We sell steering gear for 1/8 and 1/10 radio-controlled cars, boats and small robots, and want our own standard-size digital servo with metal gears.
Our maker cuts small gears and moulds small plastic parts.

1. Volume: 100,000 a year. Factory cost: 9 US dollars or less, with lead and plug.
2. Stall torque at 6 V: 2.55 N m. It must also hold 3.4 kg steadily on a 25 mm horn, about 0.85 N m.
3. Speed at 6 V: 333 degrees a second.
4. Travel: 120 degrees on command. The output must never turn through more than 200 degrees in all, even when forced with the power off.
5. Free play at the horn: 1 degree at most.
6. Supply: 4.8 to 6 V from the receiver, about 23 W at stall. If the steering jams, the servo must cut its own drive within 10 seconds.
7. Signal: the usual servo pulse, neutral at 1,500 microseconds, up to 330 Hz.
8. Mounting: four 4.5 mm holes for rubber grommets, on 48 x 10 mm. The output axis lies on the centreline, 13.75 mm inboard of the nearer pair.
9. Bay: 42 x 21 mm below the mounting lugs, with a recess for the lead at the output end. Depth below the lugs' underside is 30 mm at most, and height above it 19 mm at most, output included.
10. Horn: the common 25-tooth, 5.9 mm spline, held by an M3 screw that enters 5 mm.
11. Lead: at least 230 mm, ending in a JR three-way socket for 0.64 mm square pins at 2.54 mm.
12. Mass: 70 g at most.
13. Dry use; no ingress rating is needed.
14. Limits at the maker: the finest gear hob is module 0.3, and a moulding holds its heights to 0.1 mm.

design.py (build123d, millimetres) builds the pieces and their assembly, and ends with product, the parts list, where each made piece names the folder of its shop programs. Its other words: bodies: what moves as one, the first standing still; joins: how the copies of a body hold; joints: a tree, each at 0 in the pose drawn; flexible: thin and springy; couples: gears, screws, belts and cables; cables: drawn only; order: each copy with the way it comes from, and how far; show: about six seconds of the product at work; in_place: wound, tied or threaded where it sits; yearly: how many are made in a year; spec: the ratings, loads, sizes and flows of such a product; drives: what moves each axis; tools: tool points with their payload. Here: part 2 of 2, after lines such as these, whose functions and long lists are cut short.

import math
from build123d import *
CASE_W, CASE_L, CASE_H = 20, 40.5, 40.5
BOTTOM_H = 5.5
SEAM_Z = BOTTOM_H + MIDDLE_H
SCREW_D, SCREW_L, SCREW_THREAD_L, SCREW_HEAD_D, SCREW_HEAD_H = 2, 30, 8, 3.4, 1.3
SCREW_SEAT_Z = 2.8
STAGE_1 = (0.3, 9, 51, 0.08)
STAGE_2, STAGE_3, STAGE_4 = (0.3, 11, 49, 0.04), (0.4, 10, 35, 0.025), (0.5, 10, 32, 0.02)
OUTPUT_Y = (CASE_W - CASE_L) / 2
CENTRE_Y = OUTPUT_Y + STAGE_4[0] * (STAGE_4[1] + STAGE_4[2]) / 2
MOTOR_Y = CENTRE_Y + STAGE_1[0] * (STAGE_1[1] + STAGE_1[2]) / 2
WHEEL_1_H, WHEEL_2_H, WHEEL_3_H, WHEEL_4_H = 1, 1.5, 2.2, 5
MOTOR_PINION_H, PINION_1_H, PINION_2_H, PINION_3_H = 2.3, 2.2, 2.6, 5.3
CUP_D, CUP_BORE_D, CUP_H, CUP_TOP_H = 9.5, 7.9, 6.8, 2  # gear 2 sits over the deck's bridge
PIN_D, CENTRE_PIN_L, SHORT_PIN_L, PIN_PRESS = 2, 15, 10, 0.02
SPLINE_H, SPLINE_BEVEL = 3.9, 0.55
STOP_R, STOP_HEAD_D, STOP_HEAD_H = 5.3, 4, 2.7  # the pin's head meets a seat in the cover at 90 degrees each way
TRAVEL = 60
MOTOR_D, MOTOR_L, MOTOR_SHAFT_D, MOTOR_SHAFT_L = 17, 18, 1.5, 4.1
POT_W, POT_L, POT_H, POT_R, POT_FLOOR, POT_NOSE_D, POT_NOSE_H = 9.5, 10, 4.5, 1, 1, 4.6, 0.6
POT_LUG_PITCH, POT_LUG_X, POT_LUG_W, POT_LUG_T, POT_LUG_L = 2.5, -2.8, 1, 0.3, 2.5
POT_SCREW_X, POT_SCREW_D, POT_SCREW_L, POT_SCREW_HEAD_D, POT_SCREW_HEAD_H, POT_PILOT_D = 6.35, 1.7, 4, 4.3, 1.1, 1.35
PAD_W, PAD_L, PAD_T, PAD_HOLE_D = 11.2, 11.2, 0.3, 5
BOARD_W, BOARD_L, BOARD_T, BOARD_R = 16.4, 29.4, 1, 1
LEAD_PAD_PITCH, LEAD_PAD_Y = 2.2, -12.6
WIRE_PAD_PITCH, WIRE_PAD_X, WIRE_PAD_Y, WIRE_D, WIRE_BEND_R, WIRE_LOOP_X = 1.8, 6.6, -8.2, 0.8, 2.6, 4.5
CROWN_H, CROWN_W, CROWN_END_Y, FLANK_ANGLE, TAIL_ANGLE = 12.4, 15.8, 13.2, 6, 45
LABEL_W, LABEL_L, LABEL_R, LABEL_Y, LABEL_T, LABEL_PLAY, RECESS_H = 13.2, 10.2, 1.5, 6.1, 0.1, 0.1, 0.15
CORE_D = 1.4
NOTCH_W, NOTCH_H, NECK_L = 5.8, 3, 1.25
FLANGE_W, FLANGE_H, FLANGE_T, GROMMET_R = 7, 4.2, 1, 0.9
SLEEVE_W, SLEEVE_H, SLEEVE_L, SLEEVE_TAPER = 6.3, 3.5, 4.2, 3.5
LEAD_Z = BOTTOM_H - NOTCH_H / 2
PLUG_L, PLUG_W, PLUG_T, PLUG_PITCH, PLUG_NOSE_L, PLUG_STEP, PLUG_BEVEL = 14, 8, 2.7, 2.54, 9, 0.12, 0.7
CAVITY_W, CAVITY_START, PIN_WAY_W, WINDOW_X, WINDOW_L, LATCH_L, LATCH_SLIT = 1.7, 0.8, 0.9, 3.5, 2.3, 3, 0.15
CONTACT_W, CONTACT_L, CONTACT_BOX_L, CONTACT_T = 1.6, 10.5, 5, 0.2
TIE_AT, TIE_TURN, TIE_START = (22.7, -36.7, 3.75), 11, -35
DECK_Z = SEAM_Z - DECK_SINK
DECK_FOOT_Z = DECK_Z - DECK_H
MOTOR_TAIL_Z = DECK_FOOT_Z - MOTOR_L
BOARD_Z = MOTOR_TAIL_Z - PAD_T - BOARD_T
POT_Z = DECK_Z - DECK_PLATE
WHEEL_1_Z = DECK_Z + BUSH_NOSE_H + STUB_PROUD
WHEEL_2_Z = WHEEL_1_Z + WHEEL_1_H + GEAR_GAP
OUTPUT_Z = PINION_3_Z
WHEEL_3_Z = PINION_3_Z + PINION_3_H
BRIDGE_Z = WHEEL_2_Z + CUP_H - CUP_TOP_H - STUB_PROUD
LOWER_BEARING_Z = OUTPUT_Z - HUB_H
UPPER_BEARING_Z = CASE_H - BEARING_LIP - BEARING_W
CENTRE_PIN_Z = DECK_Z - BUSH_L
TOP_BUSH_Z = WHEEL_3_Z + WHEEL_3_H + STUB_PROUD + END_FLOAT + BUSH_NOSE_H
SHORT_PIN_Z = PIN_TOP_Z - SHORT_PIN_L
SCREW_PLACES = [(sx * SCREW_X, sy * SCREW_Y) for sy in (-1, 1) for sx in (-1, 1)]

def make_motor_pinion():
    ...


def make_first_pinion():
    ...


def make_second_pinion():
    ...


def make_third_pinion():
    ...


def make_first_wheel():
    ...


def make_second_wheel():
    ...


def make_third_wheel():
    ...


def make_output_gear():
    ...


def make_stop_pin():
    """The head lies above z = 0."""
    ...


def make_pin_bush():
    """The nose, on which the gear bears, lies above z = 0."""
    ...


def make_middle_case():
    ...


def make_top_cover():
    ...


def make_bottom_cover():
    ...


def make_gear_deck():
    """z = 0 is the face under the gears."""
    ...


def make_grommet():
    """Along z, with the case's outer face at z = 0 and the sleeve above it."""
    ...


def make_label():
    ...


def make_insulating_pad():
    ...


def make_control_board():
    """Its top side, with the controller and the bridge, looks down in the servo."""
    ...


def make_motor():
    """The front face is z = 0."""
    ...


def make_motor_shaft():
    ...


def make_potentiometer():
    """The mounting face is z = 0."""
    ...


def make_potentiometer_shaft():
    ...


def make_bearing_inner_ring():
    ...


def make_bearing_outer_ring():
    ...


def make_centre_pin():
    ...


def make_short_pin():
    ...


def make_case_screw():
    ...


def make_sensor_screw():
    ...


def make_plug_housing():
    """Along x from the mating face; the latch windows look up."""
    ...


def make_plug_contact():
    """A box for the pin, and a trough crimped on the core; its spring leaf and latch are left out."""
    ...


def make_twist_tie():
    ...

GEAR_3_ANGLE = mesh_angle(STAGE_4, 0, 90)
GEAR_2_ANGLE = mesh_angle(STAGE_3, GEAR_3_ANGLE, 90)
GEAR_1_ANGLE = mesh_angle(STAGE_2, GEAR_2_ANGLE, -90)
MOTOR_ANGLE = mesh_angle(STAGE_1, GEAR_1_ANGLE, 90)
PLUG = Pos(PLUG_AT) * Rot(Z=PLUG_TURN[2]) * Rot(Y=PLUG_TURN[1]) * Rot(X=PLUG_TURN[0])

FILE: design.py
# The 260 mm lead, folded in a hank: x, y, z of its middle core, and how far the ribbon leans to its left
HANK = [(0.4, -30.2, 4.7, -35), (2, -34.6, 6.1, 20), (6, -37.5, 6.7, 40), (13.7, -39.2, 6.7, 42), (20.4, -38.8, 5.6, 36), (26.6, -37.8, 4.8, 30),
        (33, -36.3, 4.5, 30), (42, -34.8, 3.3, 28), (51, -33.7, 2.3, 25), (54.8, -33, 2.1, 18), (56.5, -31, 2.1, 0), (54.3, -29, 2.1, -15),
        (44, -30.2, 2.1, -20), (32.3, -32.8, 2.5, -30), (26, -34.2, 2.7, -30), (18, -34.8, 2.2, -25), (8, -34.5, 2.1, -20), (0, -35.2, 2.1, -15),
        (-4.2, -38.2, 2.1, 0), (0, -41.2, 2.1, 10), (6, -40.3, 2.1, 15), (12, -38.4, 2.3, 25), (19, -36.7, 3, 30), (26.2, -35.4, 3.4, 30),
        (32.6, -34, 3.2, 30), (43, -31.7, 2.4, 22), (51.5, -30.5, 2.2, 15), (53.5, -31.1, 2.2, 0), (51.5, -32.1, 2.3, -20), (42, -33.4, 2.8, -28),
        (32.8, -35.1, 3.8, -30), (26.4, -36.6, 4.1, -30), (19, -38.4, 3.6, -32), (12.5, -41.5, 3.1, -42)]


def lead_core(k):
    """From its pad on the board to its contact in the plug; k is -1 for brown, 0 for red, 1 for orange."""
    out, mouth = (0, -1, 0), -CASE_L / 2 - FLANGE_T - SLEEVE_L
    way = [((k * LEAD_PAD_PITCH, LEAD_PAD_Y, BOARD_Z + BOARD_T + CORE_D / 2), out),
           ((k * (CORE_D + LEAD_PAD_PITCH) / 2, -BOARD_L / 2, BOARD_Z + BOARD_T + CORE_D / 2), (-0.2 * k, -1, -0.1)),
           ((k * CORE_D, -CASE_L / 2 + NECK_L + FLANGE_T, LEAD_Z), out), ((k * CORE_D, mouth, LEAD_Z), out)]
    rear, inward = (PLUG * Pos(PLUG_L, 0, 0)).position, -Plane(PLUG).x_dir
    spine = [Vector(0, mouth, LEAD_Z), *(Vector(row[:3]) for row in HANK), rear]
    for before, here, after, row in zip(spine, spine[1:], spine[2:], HANK):
        heading = ((here - before).normalized() / (here - before).length + (after - here).normalized() / (after - here).length).normalized()
        left = Vector(0, 0, 1).cross(heading).normalized()
        across = heading.cross(left) * math.cos(math.radians(row[3])) + left * math.sin(math.radians(row[3]))
        way.append((here - across * k * CORE_D, heading))
    way += [((PLUG * Pos(x, -k * PLUG_PITCH, PLUG_STEP)).position, inward) for x in (PLUG_L, CAVITY_START + CONTACT_L)]
    return [["frame", list(at), list(heading)] for at, heading in way]


def sensor_wire(k):
    """From its lug to its pad, in a loop that lets the board be lifted aside."""
    y, lug, r = OUTPUT_Y + k * POT_LUG_PITCH, POT_Z - POT_H - POT_LUG_L, WIRE_BEND_R
    down, right, left = (0, 0, -1), (1, 0, 0), (-1, 0, 0)
    way = [((POT_LUG_X, y, lug), down), ((POT_LUG_X + r, y, lug - r), right), ((WIRE_LOOP_X - r, y, lug - r), right), ((WIRE_LOOP_X, y, lug - 2 * r), down),
           ((WIRE_LOOP_X - r, y, lug - 3 * r), left), ((2 * r - WIRE_PAD_X, y, lug - 3 * r), left), ((-WIRE_PAD_X, WIRE_PAD_Y + k * WIRE_PAD_PITCH, BOARD_Z + BOARD_T), down)]
    return [["frame", list(at), list(heading)] for at, heading in way]


if __name__ == "__main__":
    bush, case_screw, sensor_screw, contact = make_pin_bush(), make_case_screw(), make_sensor_screw(), make_plug_contact()
    inner_ring, outer_ring = make_bearing_inner_ring(), make_bearing_outer_ring()
    turned_over = Rot(X=180)
    assembly = Compound(children=[
        Pos(0, 0, BOTTOM_H) * make_middle_case(),  # Middle case-1
        Pos(0, 0, SEAM_Z) * make_top_cover(),  # Top cover-1
        Pos(0, 0, 0) * make_bottom_cover(),  # Bottom cover-1
        Pos(0, 0, DECK_Z) * make_gear_deck(),  # Gear deck-1
        Pos(0, LABEL_Y, SEAM_Z + CROWN_H - RECESS_H) * make_label(),  # Label-1
        *[Pos(x, y, SCREW_SEAT_Z) * turned_over * case_screw for x, y in SCREW_PLACES],  # Case screw
        Pos(0, MOTOR_Y, DECK_FOOT_Z) * make_motor(),  # Motor-1
        Pos(0, MOTOR_Y, DECK_FOOT_Z) * Rot(Z=MOTOR_ANGLE) * make_motor_shaft(),  # Motor shaft-1
        Pos(0, MOTOR_Y, DECK_FOOT_Z + MOTOR_SHAFT_L - MOTOR_PINION_H) * Rot(Z=MOTOR_ANGLE) * make_motor_pinion(),  # Motor pinion-1
        Pos(0, CENTRE_Y, WHEEL_1_Z) * Rot(Z=GEAR_1_ANGLE) * make_first_wheel(),  # First wheel-1
        Pos(0, CENTRE_Y, WHEEL_1_Z + WHEEL_1_H) * Rot(Z=GEAR_1_ANGLE) * make_first_pinion(),  # First pinion-1
        Pos(0, MOTOR_Y, WHEEL_2_Z) * Rot(Z=GEAR_2_ANGLE) * make_second_wheel(),  # Second wheel-1
        Pos(0, MOTOR_Y, WHEEL_2_Z + CUP_H) * Rot(Z=GEAR_2_ANGLE) * make_second_pinion(),  # Second pinion-1
        Pos(0, CENTRE_Y, WHEEL_3_Z) * Rot(Z=GEAR_3_ANGLE) * make_third_wheel(),  # Third wheel-1
        Pos(0, CENTRE_Y, WHEEL_3_Z) * Rot(Z=GEAR_3_ANGLE) * turned_over * make_third_pinion(),  # Third pinion-1
        Pos(0, OUTPUT_Y, OUTPUT_Z) * make_output_gear(),  # Output gear-1
        Pos(0, OUTPUT_Y - STOP_R, OUTPUT_Z + WHEEL_4_H) * make_stop_pin(),  # Stop pin-1
        Pos(0, CENTRE_Y, CENTRE_PIN_Z) * make_centre_pin(),  # Centre pin-1
        Pos(0, MOTOR_Y, SHORT_PIN_Z) * make_short_pin(),  # Short pin-1
        Pos(0, CENTRE_Y, DECK_Z) * bush,  # Pin bush-1
        Pos(0, CENTRE_Y, TOP_BUSH_Z) * turned_over * bush,  # Pin bush-2
        Pos(0, OUTPUT_Y, UPPER_BEARING_Z) * inner_ring,  # Bearing inner ring-1
        Pos(0, OUTPUT_Y, UPPER_BEARING_Z) * outer_ring,  # Bearing outer ring-1
        Pos(0, OUTPUT_Y, LOWER_BEARING_Z) * inner_ring,  # Bearing inner ring-2
        Pos(0, OUTPUT_Y, LOWER_BEARING_Z) * outer_ring,  # Bearing outer ring-2
        Pos(0, OUTPUT_Y, POT_Z) * make_potentiometer(),  # Potentiometer-1
        Pos(0, OUTPUT_Y, POT_Z) * make_potentiometer_shaft(),  # Potentiometer shaft-1
        *[Pos(side * POT_SCREW_X, OUTPUT_Y, POT_Z - POT_H) * turned_over * sensor_screw for side in (-1, 1)],  # Sensor screw
        Pos(0, MOTOR_Y, MOTOR_TAIL_Z - PAD_T) * make_insulating_pad(),  # Insulating pad-1
        Pos(0, 0, BOARD_Z + BOARD_T) * Rot(Y=180) * make_control_board(),  # Control board-1
        Pos(0, -CASE_L / 2, LEAD_Z) * Rot(X=90) * make_grommet(),  # Grommet-1
        PLUG * make_plug_housing(),  # Plug housing-1
        *[PLUG * Pos(CAVITY_START, k * PLUG_PITCH, PLUG_STEP) * contact for k in (-1, 0, 1)],  # Plug contact
        Pos(TIE_AT) * Rot(Z=TIE_TURN) * Rot(Y=90) * Rot(Z=TIE_START) * make_twist_tie(),  # Twist tie-1
    ])

MOTOR = "brushed iron-core servo motor 17 x 18, 6 V, 16600 rpm, 4.2 A and 13.7 mN m at stall, flatted 1.5 mm shaft, locating hole in its face"
POT = "servo potentiometer 5k linear, 9.5 x 10, 220 degrees, 3 mm brass shaft with a slit blade"
JR_PLUG = "JR servo plug for supply and signal, 6 V, 3 A steady and 5 A peak, 3-way socket at 2.54 mm with gilt crimp contacts"
MR106 = "ball bearing MR106, 6 x 10 x 2.5, open"
GREASE = "synthetic gear grease with PTFE, NLGI 2, friction 0.08; 0.3 g in all"
NYLON, BRASS, LIGHT_ALLOY, GEAR_STEEL = "PA6-GF30", "brass C360", "aluminium 7075-T6", "case-hardening steel 16MnCr5"
BLACK = "#1b1b1d plastic"


def hard_pin(length):
    return {"bought": f"hardened and ground dowel pin 2 h6 x {length}, steel", "material": "hardened steel, 60 HRC", "finish": "ground steel", "grams": round(0.0245 * length, 2),
            "lubricant": GREASE}


def greased(folder, material, finish):
    return {"folder": folder, "material": material, "finish": finish, "lubricant": GREASE}


def hinge(name, y, z):
    return {"name": name, "type": "hinge", "on": "frame", "moves": name, "at": [0, y, z], "axis": [0, 0, 1]}


def mesh(follows, drive, stage, pinion, wheel):
    return {"follows": follows, "drive": drive, "ratio": -stage[2] / stage[1], "between": [pinion, wheel]}


def put(*copies, way=(0, 0, 1), travel=20, **more):
    return {"put": list(copies), "from": list(way), "travel": travel, **more}


BELOW = (0, 0, -1)
product = {
    "name": "SPT5425LV digital metal gear servo",
    "yearly": 100000,
    "pieces": {
        "Middle case": {"folder": "middle_case", "material": "aluminium 6063-T6", "finish": "#1450c8 anodised aluminium"},
        "Top cover": {"folder": "top_cover", "material": NYLON, "finish": BLACK},
        "Bottom cover": {"folder": "bottom_cover", "material": NYLON, "finish": BLACK},
        "Gear deck": {"folder": "gear_deck", "material": NYLON, "finish": BLACK},
        "Label": {"folder": "label", "material": "PET", "finish": "#3c8cf0 plastic"},
        "Grommet": {"folder": "grommet", "material": "rubber NBR", "finish": "black rubber"},
        "Insulating pad": {"folder": "insulating_pad", "material": "PET", "finish": "white plastic"},
        "Control board": {"folder": "control_board", "material": "FR4", "finish": "green plastic"},
        "Motor pinion": greased("motor_pinion", BRASS, "brass"),
        "First wheel": greased("first_wheel", LIGHT_ALLOY, "aluminium"),
        "First pinion": greased("first_pinion", GEAR_STEEL, "steel"),
        "Second wheel": greased("second_wheel", GEAR_STEEL, "steel"),
        "Second pinion": greased("second_pinion", GEAR_STEEL, "steel"),
        "Third wheel": greased("third_wheel", GEAR_STEEL, "steel"),
        "Third pinion": greased("third_pinion", GEAR_STEEL, "steel"),
        "Output gear": greased("output_gear", GEAR_STEEL, "steel"),
        "Stop pin": {"folder": "stop_pin", "material": GEAR_STEEL, "finish": "steel"},
        "Pin bush": {"folder": "pin_bush", "material": BRASS, "finish": "brass"},
        "Motor": {"bought": MOTOR, "material": "steel", "finish": "zinc steel", "grams": 16},
        "Motor shaft": {"bought": MOTOR, "material": "steel", "finish": "steel", "grams": 0.3},
        "Potentiometer": {"bought": POT, "material": "plastic", "finish": "#20603c plastic", "grams": 0.9},
        "Potentiometer shaft": {"bought": POT, "material": "brass", "finish": "brass", "grams": 0.6},
        "Bearing inner ring": {"bought": MR106, "material": "bearing steel", "finish": "steel", "grams": 0.2},
        "Bearing outer ring": {"bought": MR106, "material": "bearing steel", "finish": "steel", "grams": 0.35},
        "Centre pin": hard_pin(CENTRE_PIN_L),
        "Short pin": hard_pin(SHORT_PIN_L),
        "Case screw": {"bought": "thread-forming screw for plastics 2 x 30, small pan head, cross recess", "material": "steel", "finish": "zinc steel", "grams": 0.75,
                       "threads": [{"male": True, "d": SCREW_D, "pitch": -0.63, "from": [0, 0, SCREW_THREAD_L - SCREW_L], "to": [0, 0, -SCREW_L]}]},
        "Sensor screw": {"bought": "thread-forming screw for plastics 1.7 x 4, washer head, cross recess", "material": "steel", "finish": "zinc steel", "grams": 0.15,
                         "threads": [{"male": True, "d": POT_SCREW_D, "pitch": -0.5, "from": [0, 0, 0], "to": [0, 0, -POT_SCREW_L]}]},
        "Plug housing": {"bought": JR_PLUG, "material": "plastic", "finish": BLACK, "grams": 0.25},
        "Plug contact": {"bought": JR_PLUG, "material": "phosphor bronze", "finish": "gold", "grams": 0.07},
        "Twist tie": {"bought": "twist tie, plastic-coated wire, 1.5 x 60", "material": "plastic", "finish": "white plastic", "grams": 0.1, "flexible": True},
    },
    "bodies": {
        "frame": ["Middle case-1"],
        "output": ["Output gear-1", "Stop pin-1", "Bearing inner ring-1", "Bearing outer ring-2", "Potentiometer shaft-1"],
        "gear 3": ["Third pinion-1", "Third wheel-1"],
        "gear 2": ["Second pinion-1", "Second wheel-1"],
        "gear 1": ["First pinion-1", "First wheel-1"],
        "rotor": ["Motor shaft-1", "Motor pinion-1"],
    },
    "joins": [
        ["Motor pinion-1", "Motor shaft-1", "press"],  # light: the flat carries the torque, and the bridge's roof shuts the pinion in
        ["First pinion-1", "First wheel-1", "press"],
        ["Second pinion-1", "Second wheel-1", "press"],
        ["Third pinion-1", "Third wheel-1", "press"],
        ["Stop pin-1", "Output gear-1", "press"],
        ["Potentiometer shaft-1", "Output gear-1", "press"],  # light: the blade's two leaves spring against the socket
        ["Bearing outer ring-1", "Top cover-1", "press"],
        ["Bearing outer ring-2", "Output gear-1", "press"],
        ["Pin bush-1", "Gear deck-1", "press"],
        ["Pin bush-2", "Top cover-1", "press"],
        ["Short pin-1", "Gear deck-1", "press"],  # light: it is shut in between deck and cover
        ["Motor-1", "Middle case-1", "glue"],
        ["Insulating pad-1", "Motor-1", "glue"],
        ["Control board-1", "Motor-1", "solder"],
        ["Label-1", "Top cover-1", "glue"],
    ],
    "joints": [
        {**hinge("output", OUTPUT_Y, CASE_H), "range": [-TRAVEL, TRAVEL]},  # as commanded; the hard stop lies 30 degrees further each way
        hinge("gear 3", CENTRE_Y, WHEEL_3_Z),
        hinge("gear 2", MOTOR_Y, BRIDGE_Z),
        hinge("gear 1", CENTRE_Y, WHEEL_1_Z),
        hinge("rotor", MOTOR_Y, DECK_FOOT_Z),
    ],
    "couples": [
        mesh("gear 3", "output", STAGE_4, "Third pinion-1", "Output gear-1"),
        mesh("gear 2", "gear 3", STAGE_3, "Second pinion-1", "Third wheel-1"),
        mesh("gear 1", "gear 2", STAGE_2, "First pinion-1", "Second wheel-1"),
        mesh("rotor", "gear 1", STAGE_1, "Motor pinion-1", "First wheel-1"),
    ],
    # On 6 V, lead and bridge leave 3.9 A and 12.8 mN m at stall: x 282.7 x 0.72 = 2.6 N m, a third of it for good.
    # The greased train slows the motor to 15700 rpm: 60 degrees in 0.18 s. U1's firmware cuts the drive after 8 s of stall, and while its own sensor reads over 70 C.
    # Once the output stands still at its commanded angle, the firmware eases the current by a third, and raises it again if the output creeps
    "drives": [{"joint": "output", "by": ["Motor-1", "Motor shaft-1"], "rated": 0.85, "peak": 2.55, "speed": 333, "brake": False}],
    "tools": [{"on": "Output gear-1", "at": [0, OUTPUT_Y, CASE_H + SPLINE_H], "payload_kg": 3.4}],
    # Rails: 4.8 to 6 V, 1.4 A moving the rated torque, 0.92 A holding it and 3.9 A at stall, from the receiver by the red and brown cores to J1; 3.3 V, 10 mA, from regulator U2 for U1 and the potentiometer.
    # Motor: H-bridge Q1 to Q4 (PowerPAK 1212 MOSFETs, over 10 A), soldered to its tabs at M1. Potentiometer: three wires to the pads of RV1, wiper to U1's converter.
    # Command pulse: orange core to J1.3 and U1's timer. It has no brake, fan or stop button.
    "cables": [
        *[{"d": CORE_D, "finish": colour, "through": lead_core(k)} for k, colour in ((-1, "#4a2320 plastic"), (0, "#dc1c28 plastic"), (1, "#f5821e plastic"))],
        *[{"d": WIRE_D, "finish": colour, "through": sensor_wire(k)} for k, colour in ((-1, "red plastic"), (0, "white plastic"), (1, "black plastic"))],
    ],
    "order": [
        put("Middle case-1"),
        {"group": "deck", "steps": [
            put("Gear deck-1"),
            put("Pin bush-1"),
            put("Potentiometer-1", "Potentiometer shaft-1", way=BELOW),
            put("Sensor screw-1", "Sensor screw-2", way=BELOW),
            {"group": "first gear", "steps": [put("First wheel-1"), put("First pinion-1")]},
            put("@first gear", way=(1, 0, 0), grease="bore, thrust faces and teeth"),
            put("Centre pin-1", "Short pin-1", grease="the running lengths"),
        ]},
        put("@deck", travel=30),
        {"group": "motor", "steps": [put("Motor-1", "Motor shaft-1"), put("Motor pinion-1"), put("Insulating pad-1", way=BELOW)]},
        put("@motor", way=BELOW, travel=30),
        put("Control board-1", way=BELOW),
        {"group": "second gear", "steps": [put("Second wheel-1"), put("Second pinion-1")]},
        put("@second gear", grease="bore, thrust faces and teeth"),
        {"group": "output", "steps": [put("Output gear-1"), put("Stop pin-1"), put("Bearing inner ring-2", "Bearing outer ring-2", way=BELOW)]},
        put("@output", grease="teeth and bearing"),
        {"group": "third gear", "steps": [put("Third pinion-1"), put("Third wheel-1")]},
        put("@third gear", grease="bore, thrust faces and teeth"),
        {"group": "cover", "steps": [
            put("Top cover-1"),
            put("Pin bush-2", way=BELOW),
            put("Bearing inner ring-1", "Bearing outer ring-1", way=BELOW, grease="the bearing, and the room between it and the cover's lip"),
        ]},
        put("@cover"),
        put("Grommet-1", way=BELOW),
        put("Bottom cover-1", way=BELOW),
        put("Case screw-1", "Case screw-2", "Case screw-3", "Case screw-4", way=BELOW, travel=35),
        put("Label-1"),
        put("Plug housing-1", "Plug contact-1", "Plug contact-2", "Plug contact-3"),
        {"put": ["Twist tie-1"], "in_place": "wound"},
    ],
    "show": [
        {"move": {"output": TRAVEL}, "seconds": 1.2},
        {"move": {"output": -TRAVEL}, "seconds": 2},
        {"move": {"output": TRAVEL / 2}, "seconds": 1.6},
        {"move": {"output": 0}, "seconds": 1.2},
    ],
    "spec": {"grams": 67, "volts": 6, "watts": 23, "loads": [{"joint": "output", "newton_metres": 2.55}], "mates": [["Output gear-1", "M3"]]},
}
